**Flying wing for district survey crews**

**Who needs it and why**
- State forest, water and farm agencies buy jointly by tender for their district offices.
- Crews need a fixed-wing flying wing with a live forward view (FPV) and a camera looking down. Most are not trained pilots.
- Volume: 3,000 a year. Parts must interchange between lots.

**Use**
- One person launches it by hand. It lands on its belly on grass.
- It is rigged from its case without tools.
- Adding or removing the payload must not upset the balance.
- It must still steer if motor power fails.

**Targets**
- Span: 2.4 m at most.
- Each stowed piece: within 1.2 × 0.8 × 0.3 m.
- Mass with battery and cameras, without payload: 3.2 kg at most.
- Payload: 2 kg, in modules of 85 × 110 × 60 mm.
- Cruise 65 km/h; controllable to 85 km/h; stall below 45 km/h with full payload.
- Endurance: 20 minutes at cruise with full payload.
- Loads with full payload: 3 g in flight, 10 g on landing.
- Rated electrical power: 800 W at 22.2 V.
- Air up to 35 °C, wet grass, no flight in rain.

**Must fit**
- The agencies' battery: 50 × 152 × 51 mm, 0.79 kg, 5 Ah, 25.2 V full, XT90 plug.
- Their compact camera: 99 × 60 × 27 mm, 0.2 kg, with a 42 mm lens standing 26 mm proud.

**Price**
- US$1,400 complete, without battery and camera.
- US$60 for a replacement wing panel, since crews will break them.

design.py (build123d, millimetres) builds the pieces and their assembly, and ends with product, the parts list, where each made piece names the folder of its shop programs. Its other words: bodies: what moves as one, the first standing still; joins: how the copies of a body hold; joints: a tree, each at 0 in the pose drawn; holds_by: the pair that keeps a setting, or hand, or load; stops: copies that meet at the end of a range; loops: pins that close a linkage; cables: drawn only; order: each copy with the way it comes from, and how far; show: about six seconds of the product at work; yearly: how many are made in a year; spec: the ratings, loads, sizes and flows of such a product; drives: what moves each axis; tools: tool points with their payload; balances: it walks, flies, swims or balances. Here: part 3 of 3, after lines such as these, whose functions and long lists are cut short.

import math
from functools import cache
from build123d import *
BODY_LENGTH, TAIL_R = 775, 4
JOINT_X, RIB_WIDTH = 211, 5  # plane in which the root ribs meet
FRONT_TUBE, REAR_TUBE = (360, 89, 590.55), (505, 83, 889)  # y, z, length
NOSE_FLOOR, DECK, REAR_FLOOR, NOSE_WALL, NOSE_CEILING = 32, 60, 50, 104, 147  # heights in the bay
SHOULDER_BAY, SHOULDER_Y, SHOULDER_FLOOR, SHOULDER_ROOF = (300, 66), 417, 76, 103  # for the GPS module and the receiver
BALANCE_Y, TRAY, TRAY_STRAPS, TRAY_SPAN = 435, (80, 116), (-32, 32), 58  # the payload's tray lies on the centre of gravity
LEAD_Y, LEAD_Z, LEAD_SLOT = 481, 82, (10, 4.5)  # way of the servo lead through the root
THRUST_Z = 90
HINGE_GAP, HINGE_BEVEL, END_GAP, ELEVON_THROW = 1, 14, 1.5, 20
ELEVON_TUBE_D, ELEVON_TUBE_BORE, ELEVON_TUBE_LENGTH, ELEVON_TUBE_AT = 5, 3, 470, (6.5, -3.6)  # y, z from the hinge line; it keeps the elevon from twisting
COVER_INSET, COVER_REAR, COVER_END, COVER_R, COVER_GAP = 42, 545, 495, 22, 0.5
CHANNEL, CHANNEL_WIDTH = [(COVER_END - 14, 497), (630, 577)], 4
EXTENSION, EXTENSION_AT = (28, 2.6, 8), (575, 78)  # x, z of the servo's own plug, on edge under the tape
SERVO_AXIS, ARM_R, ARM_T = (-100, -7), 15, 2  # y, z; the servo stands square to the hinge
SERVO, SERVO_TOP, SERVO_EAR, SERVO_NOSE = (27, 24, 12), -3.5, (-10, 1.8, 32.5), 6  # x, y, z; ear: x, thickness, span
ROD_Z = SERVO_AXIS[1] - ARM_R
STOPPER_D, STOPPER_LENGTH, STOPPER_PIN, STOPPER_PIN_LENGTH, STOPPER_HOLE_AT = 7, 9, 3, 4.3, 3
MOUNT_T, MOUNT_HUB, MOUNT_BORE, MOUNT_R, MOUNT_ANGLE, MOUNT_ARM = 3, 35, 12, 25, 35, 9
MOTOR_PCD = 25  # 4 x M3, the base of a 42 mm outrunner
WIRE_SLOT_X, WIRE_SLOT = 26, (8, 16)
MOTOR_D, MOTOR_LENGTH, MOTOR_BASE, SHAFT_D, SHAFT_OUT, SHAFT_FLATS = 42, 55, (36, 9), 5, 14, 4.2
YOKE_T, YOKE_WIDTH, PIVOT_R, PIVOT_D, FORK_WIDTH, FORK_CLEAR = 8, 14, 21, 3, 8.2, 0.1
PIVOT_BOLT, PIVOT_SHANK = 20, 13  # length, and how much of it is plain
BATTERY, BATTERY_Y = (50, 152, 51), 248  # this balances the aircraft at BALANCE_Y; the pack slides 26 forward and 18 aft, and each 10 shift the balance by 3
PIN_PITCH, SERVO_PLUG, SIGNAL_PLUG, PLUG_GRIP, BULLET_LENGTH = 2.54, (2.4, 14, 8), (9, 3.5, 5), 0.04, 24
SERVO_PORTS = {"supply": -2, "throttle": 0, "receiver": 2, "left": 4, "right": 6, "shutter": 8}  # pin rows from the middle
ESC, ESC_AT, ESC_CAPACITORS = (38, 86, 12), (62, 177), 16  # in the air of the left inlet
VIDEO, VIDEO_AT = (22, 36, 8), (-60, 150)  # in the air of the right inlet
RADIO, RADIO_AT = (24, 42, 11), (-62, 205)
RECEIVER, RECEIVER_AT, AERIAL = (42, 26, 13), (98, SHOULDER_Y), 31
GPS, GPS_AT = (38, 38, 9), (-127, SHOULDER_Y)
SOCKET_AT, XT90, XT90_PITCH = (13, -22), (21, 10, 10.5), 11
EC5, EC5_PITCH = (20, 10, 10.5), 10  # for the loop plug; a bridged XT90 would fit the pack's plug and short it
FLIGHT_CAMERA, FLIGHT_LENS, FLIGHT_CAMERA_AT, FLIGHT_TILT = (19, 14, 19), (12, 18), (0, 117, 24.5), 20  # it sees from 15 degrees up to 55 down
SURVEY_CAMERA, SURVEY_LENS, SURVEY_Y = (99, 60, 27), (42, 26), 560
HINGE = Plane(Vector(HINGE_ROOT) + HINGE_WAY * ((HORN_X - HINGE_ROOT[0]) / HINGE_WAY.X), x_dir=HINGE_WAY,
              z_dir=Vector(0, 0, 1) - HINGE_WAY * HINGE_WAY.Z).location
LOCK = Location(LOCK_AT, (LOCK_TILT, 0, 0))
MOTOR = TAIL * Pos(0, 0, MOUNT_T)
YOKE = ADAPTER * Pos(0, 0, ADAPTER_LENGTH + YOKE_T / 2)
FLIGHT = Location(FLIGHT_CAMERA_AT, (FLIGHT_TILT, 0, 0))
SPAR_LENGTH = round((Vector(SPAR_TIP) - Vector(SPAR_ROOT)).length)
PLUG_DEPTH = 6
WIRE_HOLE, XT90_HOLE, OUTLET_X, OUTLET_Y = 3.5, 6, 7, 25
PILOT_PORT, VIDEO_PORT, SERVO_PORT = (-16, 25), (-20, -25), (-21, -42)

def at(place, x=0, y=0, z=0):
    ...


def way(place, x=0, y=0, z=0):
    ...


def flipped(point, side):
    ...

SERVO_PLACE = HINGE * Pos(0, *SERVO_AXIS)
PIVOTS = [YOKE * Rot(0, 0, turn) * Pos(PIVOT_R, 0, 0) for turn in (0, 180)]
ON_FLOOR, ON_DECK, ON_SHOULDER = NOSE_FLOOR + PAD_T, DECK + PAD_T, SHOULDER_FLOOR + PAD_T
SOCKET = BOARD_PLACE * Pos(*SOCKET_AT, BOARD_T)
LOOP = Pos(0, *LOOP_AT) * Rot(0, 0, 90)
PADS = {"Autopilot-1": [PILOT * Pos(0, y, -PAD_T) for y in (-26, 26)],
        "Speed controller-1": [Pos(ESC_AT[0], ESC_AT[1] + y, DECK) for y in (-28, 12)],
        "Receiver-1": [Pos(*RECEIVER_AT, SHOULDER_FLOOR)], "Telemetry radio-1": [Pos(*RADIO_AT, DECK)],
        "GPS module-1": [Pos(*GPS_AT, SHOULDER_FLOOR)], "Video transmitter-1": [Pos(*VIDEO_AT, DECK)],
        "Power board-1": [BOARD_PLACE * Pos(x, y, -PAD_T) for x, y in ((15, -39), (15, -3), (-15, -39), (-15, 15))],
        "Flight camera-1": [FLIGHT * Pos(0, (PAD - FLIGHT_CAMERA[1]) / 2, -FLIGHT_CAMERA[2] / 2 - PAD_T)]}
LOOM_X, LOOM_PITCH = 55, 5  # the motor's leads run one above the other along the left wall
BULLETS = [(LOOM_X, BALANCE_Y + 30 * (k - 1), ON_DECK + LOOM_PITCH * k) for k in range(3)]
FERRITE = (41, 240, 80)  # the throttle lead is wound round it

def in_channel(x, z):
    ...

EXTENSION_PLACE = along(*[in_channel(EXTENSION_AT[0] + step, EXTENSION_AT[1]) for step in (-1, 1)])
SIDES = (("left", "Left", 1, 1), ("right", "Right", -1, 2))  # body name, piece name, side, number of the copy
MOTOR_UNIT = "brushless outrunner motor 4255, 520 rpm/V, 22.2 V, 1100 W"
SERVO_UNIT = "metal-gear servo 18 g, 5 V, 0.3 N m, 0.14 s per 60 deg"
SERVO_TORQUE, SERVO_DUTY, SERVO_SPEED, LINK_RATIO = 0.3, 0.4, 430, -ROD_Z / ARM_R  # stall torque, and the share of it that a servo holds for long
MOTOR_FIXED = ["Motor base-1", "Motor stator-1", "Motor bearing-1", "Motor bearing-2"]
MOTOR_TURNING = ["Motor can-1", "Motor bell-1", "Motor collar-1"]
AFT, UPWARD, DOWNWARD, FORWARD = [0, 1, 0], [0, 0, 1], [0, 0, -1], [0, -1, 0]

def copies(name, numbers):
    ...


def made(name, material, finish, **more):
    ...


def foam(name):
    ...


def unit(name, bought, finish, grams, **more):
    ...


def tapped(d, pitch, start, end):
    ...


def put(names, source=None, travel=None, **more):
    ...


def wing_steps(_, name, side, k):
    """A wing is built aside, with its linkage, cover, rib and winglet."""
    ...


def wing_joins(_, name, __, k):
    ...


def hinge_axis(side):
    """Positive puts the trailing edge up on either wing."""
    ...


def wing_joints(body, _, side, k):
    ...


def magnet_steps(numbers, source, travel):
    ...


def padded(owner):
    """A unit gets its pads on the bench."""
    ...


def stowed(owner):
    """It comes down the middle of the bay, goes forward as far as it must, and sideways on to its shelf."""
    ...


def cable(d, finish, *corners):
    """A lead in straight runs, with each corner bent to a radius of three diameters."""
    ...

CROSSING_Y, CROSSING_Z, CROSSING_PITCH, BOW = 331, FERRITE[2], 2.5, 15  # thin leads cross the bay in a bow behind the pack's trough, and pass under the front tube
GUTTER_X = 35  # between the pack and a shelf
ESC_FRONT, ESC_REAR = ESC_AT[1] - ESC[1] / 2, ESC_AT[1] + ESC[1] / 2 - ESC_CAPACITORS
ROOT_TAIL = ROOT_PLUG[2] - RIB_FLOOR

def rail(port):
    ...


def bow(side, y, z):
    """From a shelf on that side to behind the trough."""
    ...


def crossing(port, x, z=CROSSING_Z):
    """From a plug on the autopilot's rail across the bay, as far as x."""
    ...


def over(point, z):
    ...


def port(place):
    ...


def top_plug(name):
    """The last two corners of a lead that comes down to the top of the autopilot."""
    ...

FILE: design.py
def servo_leads(body, _, side, __):
    """Flat three-wire leads: from the servo to its plug in the taped channel, on under the cover to the root plug, and from its socket to the autopilot."""
    own = [at(SERVO_PLACE, -24, -SERVO_NOSE, -3), in_channel(CHANNEL[1][0], 76), at(EXTENSION_PLACE, EXTENSION[0] / 2)]
    extension = [at(EXTENSION_PLACE, -EXTENSION[0] / 2), in_channel(COVER_END + 5, 81.2), (CHANNEL[0][0] - 30, LEAD_Y, LEAD_Z), (JOINT_X + ROOT_TAIL, LEAD_Y, LEAD_Z)]
    x, _, z = rail(body)
    inside = [*crossing(body, LOOM_X - 3), (LOOM_X - 3, LEAD_Y, LEAD_Z)] if side > 0 else [rail(body), (x, LEAD_Y - 25, z), (x, LEAD_Y, LEAD_Z)]
    return [*[cable(1.3, "orange plastic", *[flipped(corner, side) for corner in corners]) for corners in (own, extension)],
            cable(1.3, "orange plastic", *inside, (side * (JOINT_X - ROOT_TAIL), LEAD_Y, LEAD_Z))]


def motor_leads(k, colour):
    """From the controller along the left wall to a bullet connector, and from there past the camera, through the tail and the bulkhead to the motor's base."""
    x, turn, z, rise = ESC_AT[0] + 6 * k - 2, ESC_FRONT - 13 - 5 * k, BULLETS[k][2], 4.5 * (k - 1)
    front, rear = (at(Pos(*BULLETS[k]), 0, end * BULLET_LENGTH / 2) for end in (-1, 1))
    return [cable(4, colour, (x, ESC_FRONT, ON_DECK + 5), (x, turn, ON_DECK + 5), (GUTTER_X, turn, z), (GUTTER_X, CROSSING_Y, z), (LOOM_X, FRONT_TUBE[0] + 5, z), front),
            cable(4, colour, rear, (LOOM_X, 598, z), (26, 612, 68 + rise), (12, 628, 74 + rise), (WIRE_SLOT_X, 750, THRUST_Z + rise), (WIRE_SLOT_X, BODY_LENGTH + 4, THRUST_Z + rise),
                  (MOTOR_BASE[0] / 2 - 0.4 * abs(k - 1), BODY_LENGTH + MOUNT_T + 6, THRUST_Z + rise))]


def power_leads(pole, colour):
    """12 AWG, from the pack to its plug, and from the board to the speed controller just ahead of it. The red one goes by way of the loop plug."""
    top, outlet = at(SOCKET, pole * XT90_PITCH / 2, 0, 3 * XT90[2]), port((SOCKET_AT[0] + pole * OUTLET_X, OUTLET_Y))
    pack, loop, x = (12 + 4 * pole, BATTERY_Y + BATTERY[1] / 2, ON_FLOOR + BATTERY[2] - 10), 113 - 3 * pole, ESC_AT[0] - pole * 13
    entry = [(x, ESC_REAR + 12, ON_DECK + 6), (x, ESC_REAR, ON_DECK + 6)]
    runs = [[outlet, over(outlet, 86), *entry]]
    if pole > 0:
        live, switched = (at(LOOP, end * EC5_PITCH / 2, 0, -EC5[2]) for end in (1, -1))
        runs = [[outlet, over(outlet, 105), (40, live[1], 132), over(live, 132), live],
                [switched, over(switched, 124), (30, switched[1], 124), (x, ESC_REAR + 40, 88), *entry]]
    return [cable(4, colour, pack, (pack[0], pack[1] + 14, pack[2]), (pack[0], pack[1] + 14, loop), over(top, loop), top),
            *[cable(4, colour, *run) for run in runs]]


# Electrics
#   22.2 V, 25.2 when full: pack 6S 5 Ah (100 A) - XT90 (90 A; pulling it isolates everything, the kit has no stop button) - power board (shunt, 80 A fuse) -
#           12 AWG, the red one through the loop plug (EC5, 120 A, which mates with no XT90; pulling it from outside stops the motor alone) - speed controller 80 A - three 12 AWG leads with 4 mm bullets - motor (sensorless, braked by the controller).
#           The autopilot reads the pack's voltage and caps the throttle at 19.3 V on the motor (77% on a full pack): 49 A and 950 W at most, and under
#           10000 rpm. The controller's own speed limit is set to 10000 rpm too, and the autopilot locks the motor until the aircraft is thrown.
#           It also backs off if the shunt shows over 1100 W. Uncapped, a full pack would drive 78 A, which plug, board and controller bear.
#           The autopilot's converter and the video transmitter (0.2 A, with a 1 A fuse as well), which feeds the flight camera, lie behind a 2 A fuse.
#   5 V, 2 A: a converter and a 2 A fuse of their own, ahead of the motor's fuse - the autopilot's servo rail - root sockets and plugs - both servos
#           (1 A each, own potentiometer and driver). A dead controller or a blown motor fuse leaves a glider that steers.
#   5.3 V, 1.5 A: the board's other converter - six-wire lead, with voltage and current signals - autopilot - receiver, GPS module, telemetry radio.
#           The heading comes from the compass in the GPS module; the autopilot's own is switched off.
#   The controller takes signal and ground from the rail (ferrite ring). It cuts the motor at 3.15 V a cell, and three seconds after its signal is lost.
#   The survey camera runs on its own cell, and the autopilot trips its shutter.
#   Cooling: at 65 km/h the two slits take in 5 g of air a second, which 50 W warm by 10 K. Their jets keep the controller (20 W) about 50 K over the air,
#           and the video transmitter less. The air leaves by the finger hole, the survey camera's well and the bulkhead.
#   A thin lead with several cores is drawn as one cable, and the turns on the ferrite ring are left off
SUPPLY_LANE, POWER_LANE, VIDEO_LANE = CROSSING_Z + 2, CROSSING_Z + 5, CROSSING_Z + 9
RADIO_PORT = (RADIO_AT[0] - 4, RADIO_AT[1] + 15, ON_DECK + RADIO[2])
CABLES = [
    *[lead for wing in SIDES for lead in servo_leads(*wing)],
    *[lead for k, colour in enumerate(("black rubber", "red rubber", "blue rubber")) for lead in motor_leads(k, colour)],
    *power_leads(1, "red rubber"), *power_leads(-1, "black rubber"),
    cable(1.3, "red plastic", *crossing("supply", GUTTER_X, SUPPLY_LANE), over(port(SERVO_PORT), SUPPLY_LANE), port(SERVO_PORT)),
    cable(1.3, "white plastic", *crossing("throttle", FERRITE[0]), FERRITE, (FERRITE[0], FERRITE[1] - 12, CROSSING_Z), (ESC_AT[0] - 17, ESC_REAR + 8, ON_DECK + 9.5),
          (ESC_AT[0] - 17, ESC_REAR, ON_DECK + 9.5)),
    cable(1.3, "orange plastic", *crossing("receiver", LOOM_X + 2), (LOOM_X + 2, SHOULDER_Y, ON_SHOULDER + 3), (RECEIVER_AT[0] - RECEIVER[0] / 2, SHOULDER_Y, ON_SHOULDER + 3)),
    cable(1.3, "black plastic", rail("shutter"), (rail("shutter")[0], REAR_TUBE[0], 66), (-LOOM_X - 1, SURVEY_Y - 35, 66), (-LOOM_X - 1, SURVEY_Y - 15, 66),
          (-SURVEY_CAMERA[0] / 2, SURVEY_Y - 15, 66)),
    cable(2, "black plastic", port(PILOT_PORT), over(port(PILOT_PORT), POWER_LANE), (port(PILOT_PORT)[0], CROSSING_Y, POWER_LANE), *bow(1, CROSSING_Y, POWER_LANE),
          *bow(-1, CROSSING_Y, POWER_LANE)[::-1], (-GUTTER_X - 10, 285, 94), *top_plug("power")),
    cable(2, "black plastic", (GPS_AT[0] + GPS[0] / 2, SHOULDER_Y, ON_SHOULDER + 2), (-LOOM_X - 1, SHOULDER_Y, ON_SHOULDER + 2), (-LOOM_X - 1, 351, ON_SHOULDER + 2),
          (-LOOM_X - 1, CROSSING_Y + 4, 94), *top_plug("gps")),
    cable(2, "black plastic", RADIO_PORT, over(RADIO_PORT, 94), *top_plug("radio")),
    cable(1.5, "red plastic", port(VIDEO_PORT), over(port(VIDEO_PORT), VIDEO_LANE), (port(VIDEO_PORT)[0], CROSSING_Y, VIDEO_LANE), *bow(1, CROSSING_Y, VIDEO_LANE),
          (-GUTTER_X, CROSSING_Y + BOW, VIDEO_LANE), (-GUTTER_X, CROSSING_Y, VIDEO_LANE), (-GUTTER_X, 300, ON_DECK + 4), (-GUTTER_X, VIDEO_AT[1], ON_DECK + 4), (VIDEO_AT[0] + VIDEO[0] / 2, VIDEO_AT[1], ON_DECK + 4)),
    cable(1.5, "yellow plastic", at(FLIGHT, 0, FLIGHT_CAMERA[1] / 2, 4), at(FLIGHT, 0, FLIGHT_CAMERA[1] / 2 + 8, 4), (0, 118, ON_DECK + 4), (VIDEO_AT[0], 118, ON_DECK + 4),
          (VIDEO_AT[0], VIDEO_AT[1] - VIDEO[1] / 2, ON_DECK + 4))]
PAD_OWNERS = [owner for owner, places in PADS.items() for _ in places]
RAIL_PLUGS = copies("Servo plug", range(1, len(SERVO_PORTS) + 1))
STRAP_ANCHORS = ["Floor plate-1", "Strap plate-1"]
MAGNET_KINDS, LOWER_HOLDERS, UPPER_HOLDERS = ("Magnet", "Rear magnet"), (1, 2), (3, 4)

product = {
    "name": "Flying wing",
    "yearly": 3000,
    "pieces": {
        **foam("Lower shell"), **foam("Upper shell"), **foam("Hatch"),
        **{key: value for _, name, _, _ in SIDES for key, value in {
            **foam(f"{name} wing"), **foam(f"{name} elevon"), **foam(f"{name} wing cover"), **foam(f"{name} winglet"),
            **made(f"{name} body rib", "ABS", "#ff8a2a plastic"), **made(f"{name} wing rib", "ABS", "#ff8a2a plastic")}.items()},
        **made("Wing lock", "ABS", "#ff8a2a plastic"),
        **{key: value for name in ("Floor plate", "Strap plate", "Belly plate", "Payload tray", "Plug plate", "Tip plate", "Winglet plate", "Magnet holder", "Rear magnet holder", "Servo plate", "Servo cradle")
           for key, value in made(name, "plywood", "plywood").items()},
        **made("Bulkhead", "plywood", "black paint"),
        **made("Horn", "PA6", "white plastic"), **made("Horn plate", "PA6", "white plastic"),
        **made("Camera window", "PET", "clear"),
        **made("Pushrod", "stainless spring steel 301", "stainless steel 304"),

        **made("Pushrod connector", "brass C360", "brass", threads=[tapped(3, 0.5, (0, 0, STOPPER_LENGTH), (0, 0, STOPPER_HOLE_AT))]),
        **made("Cross mount", "aluminium 6061-T6", "black anodised aluminium"),
        **made("Prop adapter", "aluminium 7075-T6", "aluminium"),
        **made("Yoke", "aluminium 6061-T6", "black anodised aluminium"),
        **made("Prop washer", "aluminium 6061-T6", "aluminium"),
        **made("Blade", "PA6-GF30", "black plastic"),
        **made("Power board", "FR4", "green"),
        **unit("Front tube", "carbon fibre tube 10 x 8 x 590.55", "black plastic", 26, material="carbon fibre"),
        **unit("Rear tube", "carbon fibre tube 10 x 8 x 889", "black plastic", 39, material="carbon fibre"),
        **unit("Spar", f"carbon fibre tube 6 x 4 x {SPAR_LENGTH}", "black plastic", 19, material="carbon fibre"),
        **unit("Elevon tube", f"carbon fibre tube 5 x 3 x {ELEVON_TUBE_LENGTH}", "black plastic", 9, material="carbon fibre"),
        **unit("Hinge tape", "self-adhesive cloth hinge tape 24 mm", "#f1f0f2 plastic", 2.5, material="fabric", flexible=True),
        **unit("Channel tape", "self-adhesive tape 24 mm", "#f1f0f2 plastic", 0.8, material="PET", flexible=True),
        **unit("Servo", SERVO_UNIT, "#8c9094 plastic", 16.5),
        **unit("Servo output", SERVO_UNIT, "brass", 1.5, threads=[tapped(2, 0.4, (0, 0, 0), (-5, 0, 0))]),
        **unit("Servo arm", "aluminium servo arm, 25-tooth spline, 15 mm, countersunk holes", "#1f9a6a paint", 1, material="aluminium 6061-T6"),
        **unit("Motor base", MOTOR_UNIT, "aluminium", 32, threads=[tapped(3, 0.5, at(Rot(0, 0, 90 * k), MOTOR_PCD / 2), at(Rot(0, 0, 90 * k), MOTOR_PCD / 2, 0, 7)) for k in range(4)]),
        **unit("Motor stator", MOTOR_UNIT, "copper", 140), **unit("Motor bearing", MOTOR_UNIT, "steel", 2),
        **unit("Motor can", MOTOR_UNIT, "black paint", 78), **unit("Motor bell", MOTOR_UNIT, "aluminium", 24), **unit("Motor collar", MOTOR_UNIT, "steel", 1.2),
        **unit("Battery", "lithium-polymer battery pack 6S 22.2 V 5 Ah 20C", "#24489a plastic", 786),
        **unit("Battery socket", "XT90 board socket 90 A", "yellow plastic", 7), **unit("Battery plug", "XT90 cable plug 90 A", "yellow plastic", 7),
        **unit("Loop base", "EC5 cable connector 120 A, half with sockets", "#24489a plastic", 7), **unit("Loop plug", "EC5 cable connector 120 A, half with pins, bridged", "red plastic", 9),
        **unit("Speed controller", "brushless speed controller 80 A, 22.2 V (25.2 V at most), with a settable speed limit and low-voltage and overheating protection", "#2c3134 paint", 82),
        **unit("Autopilot", "autopilot 5 V 2 W with gyroscopes, accelerometers, barometer and compass", "black plastic", 38),
        **unit("Receiver", "radio receiver 2.4 GHz, 5 V, with two aerials", "#34383c plastic", 15),
        **unit("Telemetry radio", "telemetry radio 915 MHz, 5 V, with aerial", "#34383c plastic", 20),
        **unit("GPS module", "GPS module with compass, 5 V", "#d8cdb8 plastic", 17),
        **unit("Video transmitter", "video transmitter 5.8 GHz, 7 to 26 V, 3 W, with aerial", "#b02a22 paint", 18),
        **unit("Flight camera", "FPV camera 19 mm, 5 V", "black plastic", 9),
        **unit("Survey camera", "compact camera with its own cell and a remote shutter socket", "black plastic", 198),
        **unit("Servo plug", "keyed servo plug, 3 pins at 2.54 mm", "black plastic", 0.5), **unit("Signal plug", "keyed signal plug, 6 pins at 1.25 mm", "#efe9d2 plastic", 0.2),
        **unit("Extension plug", "servo plug in its extension socket, 3 pins at 2.54 mm", "black plastic", 1),
        **unit("Root plug", "keyed flange plug, 3 pins, 5 A", "black plastic", 1.5), **unit("Root socket", "keyed flange socket, 3 pins, 5 A", "black plastic", 1.5),
        **unit("Bullet connector", "bullet connector pair 4 mm, 80 A, sleeved", "black plastic", 3), **unit("Ferrite ring", "ferrite ring 10 x 6 x 5", "#1d6b45 paint", 1.2),
        **unit("Foam pad", "double-sided foam pad 20 x 20 x 3", "#3a3a3a plastic", 0.2, material="foam"),
        **unit("Battery pad", "self-adhesive hook-and-loop pad, both halves, 40 x 130", "black plastic", 5, material="fabric"),
        **unit("Camera pad", "self-adhesive hook-and-loop pad, both halves, 20 x 50", "black plastic", 1, material="fabric"),
        **unit("Battery strap", "hook-and-loop strap 20 x 260", "#b02a22 plastic", 4, material="fabric"),
        **unit("Payload strap", "hook-and-loop strap 20 x 400", "#b02a22 plastic", 6, material="fabric"),  # its spare length is left off
        **unit("Pivot screw", f"socket blade bolt M3 x {PIVOT_BOLT} with {PIVOT_SHANK} of plain shank, class 12.9", "blackened steel", 1.6, material="alloy steel 42CrMo4",
               threads=[{**tapped(PIVOT_D, 0.5, (0, 0, -PIVOT_SHANK), (0, 0, -PIVOT_BOLT)), "male": True}]),
        "Rear magnet": {"bought": "MAGNET 8x2"}, "Horn screw": {"bought": "TAPPING 2.2x8"},
        "Magnet": {"bought": "MAGNET 10x3"}, "Winglet screw": {"bought": "TAPPING 2.9x8"}, "Mount screw": {"bought": "TAPPING 2.9x9.5", "finish": "blackened steel"},
        "Motor screw": {"bought": "ISO10642 M3x8"}, "Arm screw": {"bought": "ISO7045 M2x5"}, "Connector screw": {"bought": "ISO4762 M3x6"},
        "Connector clip": {"bought": "DIN6799 2.3"}, "Set screw": {"bought": "ISO4026 M3x6"}, "Drive pin": {"bought": "ISO2338 2x10"},
        "Prop nut": {"bought": "ISO7040 M6", "finish": "blackened steel"}, "Pivot nut": {"bought": "ISO10511 M3"}},
    "bodies": {
        "frame": ["Lower shell-1"],
        **{key: value for body, name, _, k in SIDES for key, value in {
            f"{body} elevon": [f"{name} elevon-1", f"Elevon tube-{k}", f"Horn-{k}", f"Horn plate-{k}", *copies("Horn screw", (k, k + 2))],
            f"{body} servo": [f"Servo output-{k}", f"Servo arm-{k}", f"Arm screw-{k}"],
            f"{body} pushrod": [f"Pushrod-{k}", f"Pushrod connector-{k}", f"Connector screw-{k}", f"Connector clip-{k}"]}.items()},
        "propeller": [*MOTOR_TURNING, "Prop adapter-1", "Drive pin-1", "Yoke-1", "Prop washer-1", "Prop nut-1",
                      *[f"{name}-{k}" for name in ("Set screw", "Pivot screw", "Pivot nut") for k in (1, 2)]],
        "blade 1": ["Blade-1"], "blade 2": ["Blade-2"]},
    # The motor's screws, the set screws and the screws of the servo arms and pushrod connectors go in with thread locker.
    "joins": [
        ["Upper shell-1", "Lower shell-1", "glue"], ["Bulkhead-1", "Upper shell-1", "glue"],
        *[[name, "Lower shell-1", "glue"] for name in ("Bulkhead-1", "Floor plate-1", "Strap plate-1", "Belly plate-1", "Payload tray-1", "Camera window-1", "Battery pad-1", "Camera pad-1", "Camera pad-2")],
        *[["Battery pad-1", name, "glue"] for name in STRAP_ANCHORS],
        # One half of each pad sticks to the pack or the camera, which peels off by its hooks and loops
        ["Battery-1", "Battery pad-1", "glue"], *[["Survey camera-1", name, "glue"] for name in copies("Camera pad", (1, 2))],
        # A landing of 10 g asks 77 N of the pack's two straps, and its pad takes that along and across.
        *[[f"Battery strap-{k}", name, "tie"] for k, anchor in enumerate(STRAP_ANCHORS, 1) for name in ("Battery-1", anchor)],
        *[[name, "Payload tray-1", "tie"] for name in copies("Payload strap", (1, 2))],
        *[join for wing in SIDES for join in wing_joins(*wing)],
        *[[f"{name} holder-{k}", "Upper shell-1" if k in LOWER_HOLDERS else "Hatch-1", "glue"] for name in MAGNET_KINDS for k in range(1, 5)],
        *[[f"{name}-{k}", f"{name} holder-{k}", "glue"] for name in MAGNET_KINDS for k in range(1, 5)],
        *[[f"{name}-{k}", f"{name}-{k + 2}", "magnet"] for name in MAGNET_KINDS for k in LOWER_HOLDERS],
        *[[f"Foam pad-{k}", other, "glue"] for k, owner in enumerate(PAD_OWNERS, 1) for other in (owner, "Lower shell-1")],
        ["Battery socket-1", "Power board-1", "solder"],
        ["Plug plate-1", "Upper shell-1", "glue"], ["Loop base-1", "Plug plate-1", "glue"],
        # Plugs are held by their sprung contacts, which also carry the current, and pull out by hand
        ["Battery plug-1", "Battery socket-1", "press"], ["Loop plug-1", "Loop base-1", "press"], *[[f"Root plug-{k}", f"Root socket-{k}", "press"] for k in (1, 2)],
        *[[name, "Autopilot-1", "press"] for name in (*RAIL_PLUGS, *copies("Signal plug", range(1, 4)))],
        ["Drive pin-1", "Prop adapter-1", "press"]],
    "joints": [
        *[joint for wing in SIDES for joint in wing_joints(*wing)],
        {"name": "propeller", "type": "hinge", "on": "frame", "moves": "propeller", "at": at(MOTOR, 0, 0, MOTOR_LENGTH / 2), "axis": AFT},
        # The spin throws the blades open, and the airflow folds them once the motor stands.
        *[{"name": f"blade {k}", "type": "hinge", "on": "propeller", "moves": f"blade {k}", "at": at(place), "axis": way(place, 0, 1, 0), "range": [0, 90], "holds_by": "load"}
          for k, place in enumerate(PIVOTS, 1)]],
    "stops": [{"joint": f"blade {k}", "at": angle, "between": [f"Blade-{k}", "Yoke-1"]} for k in (1, 2) for angle in (0, 90)],
    "loops": [{"between": [f"{body} pushrod", f"{body} servo"], "at": flipped(at(HINGE, 0, SERVO_AXIS[0], ROD_Z), side), "axis": hinge_axis(side)} for body, _, side, _ in SIDES],
    "drives": [
        *[{"joint": f"{body} elevon", "by": [f"Servo-{k}", f"Servo output-{k}"], "rated": round(SERVO_DUTY * SERVO_TORQUE * LINK_RATIO, 2), "peak": round(SERVO_TORQUE * LINK_RATIO, 2),
           "speed": round(SERVO_SPEED / LINK_RATIO), "brake": False} for body, _, _, k in SIDES],
        # 36 A rated and 49 A peak. The speed is the free one at 22.2 V; the throttle's ceiling holds the 14 x 8 propeller to 8500 to 10000 rpm and 40 N.
        # The controller's brake is electrical only.
        {"joint": "propeller", "by": ["Motor stator-1", "Motor can-1"], "rated": 0.65, "peak": 0.9, "speed": 11500 * 6, "brake": False}],
    "tools": [{"on": "Payload tray-1", "at": [0, BALANCE_Y, DECK], "payload_kg": 2}],
    "balances": True,
    "cables": CABLES,
    "order": [
        *[step for wing in SIDES for step in wing_steps(*wing)],
        {"group": "lid", "steps": [put("Hatch-1"), *magnet_steps(UPPER_HOLDERS, DOWNWARD, 10)]},
        {"group": "power unit", "steps": [put([*MOTOR_FIXED, *MOTOR_TURNING]), put("Cross mount-1", FORWARD, 12), put(copies("Motor screw", range(1, 5)), FORWARD, 12)]},
        {"group": "folding propeller", "steps": [put("Yoke-1"), put(copies("Blade", (1, 2)), AFT, 15),
                                                 *[step for k, place in enumerate(PIVOTS, 1) for step in (put(f"Pivot screw-{k}", way(place, 0, -1, 0), 24), put(f"Pivot nut-{k}", way(place, 0, 1, 0), 10))]]},
        *[padded(owner) for owner in PADS],
        put("Lower shell-1"), put([*STRAP_ANCHORS, "Payload tray-1"], UPWARD, 80), put("Belly plate-1", DOWNWARD, 10), put("Camera window-1", FORWARD, 12),
        put("Bulkhead-1", AFT, 15), put("Upper shell-1", UPWARD, 70), put("Plug plate-1", UPWARD, 30), put("Loop base-1", UPWARD, 40), *magnet_steps(LOWER_HOLDERS, UPWARD, 40),
        *[step for _, name, side, k in SIDES for step in (put(f"{name} body rib-1", [side, 0, 0], 15), put(f"Root socket-{k}", [side, 0, 0], 20))],
        put("@power unit", AFT, 15), put(copies("Mount screw", range(1, 5)), AFT, 70),
        put("Prop adapter-1", AFT, 20), put("Set screw-1", [1, 0, 0], 12), put("Set screw-2", [-1, 0, 0], 12), put("Drive pin-1", AFT, 30),
        put("@Flight camera", path=[way(FLIGHT, 0, 16, 0.5), [0, 0, 60], [0, 140, 0], [0, 0, 110]]),
        *[stowed(owner) for owner in PADS if owner != "Flight camera-1"],
        put("Battery pad-1", path=[[0, 0, 40], [0, 60, 0], [0, 0, 120]]), put(copies("Payload strap", (1, 2)), in_place="threaded"),
        put(copies("Camera pad", (1, 2)), UPWARD, 110), put("Survey camera-1", UPWARD, 140),
        put(copies("Bullet connector", (1, 2, 3)), UPWARD, 110), put("Ferrite ring-1", UPWARD, 110),
        put(["Front tube-1", "Rear tube-1"], [1, 0, 0], 680),
        *[put(f"@{name} panel", [side, 0, 0], 250) for _, name, side, _ in SIDES],
        put(copies("Wing lock", (1, 2)), way(LOCK, 0, 0, 1), 40),
        put(RAIL_PLUGS, path=[[0, PLUG_DEPTH + 1, 0], [30, 0, 0], [0, 0, 120]]), put(copies("Signal plug", range(1, 4)), UPWARD, 100),
        put("@folding propeller", AFT, 30), put("Prop washer-1", AFT, 170), put("Prop nut-1", AFT, 170),
        put("Battery-1", path=[[0, 0, 60], [0, 45, 0], [0, 0, 95]]), put(copies("Battery strap", (1, 2)), in_place="threaded"), put("Battery plug-1", UPWARD, 130),
        put("@lid", UPWARD, 40), put("Loop plug-1", UPWARD, 30)],
    "show": [
        {"move": {"left elevon": ELEVON_THROW, "right elevon": ELEVON_THROW}, "seconds": 0.7},
        {"move": {"left elevon": -ELEVON_THROW, "right elevon": -ELEVON_THROW}, "seconds": 0.8},
        {"move": {"left elevon": 0, "right elevon": 0, "propeller": 360, "blade 1": 90, "blade 2": 90}, "seconds": 1},
        {"move": {"left elevon": ELEVON_THROW, "right elevon": -ELEVON_THROW, "propeller": 1440}, "seconds": 1.2, "steady": True},
        {"move": {"left elevon": -ELEVON_THROW, "right elevon": ELEVON_THROW, "propeller": 2520}, "seconds": 1.2, "steady": True},
        {"move": {"left elevon": 0, "right elevon": 0, "propeller": 2880, "blade 1": 0, "blade 2": 0}, "seconds": 1.2}],
    "spec": {"grams": 2800, "size": [2120, None, None], "volts": 22.2, "watts": 800,
             "loads": [{"on": "Yoke-1", "newtons": 44, "way": FORWARD, "at": at(YOKE)}, {"joint": "propeller", "newton_metres": 0.9}]},
}
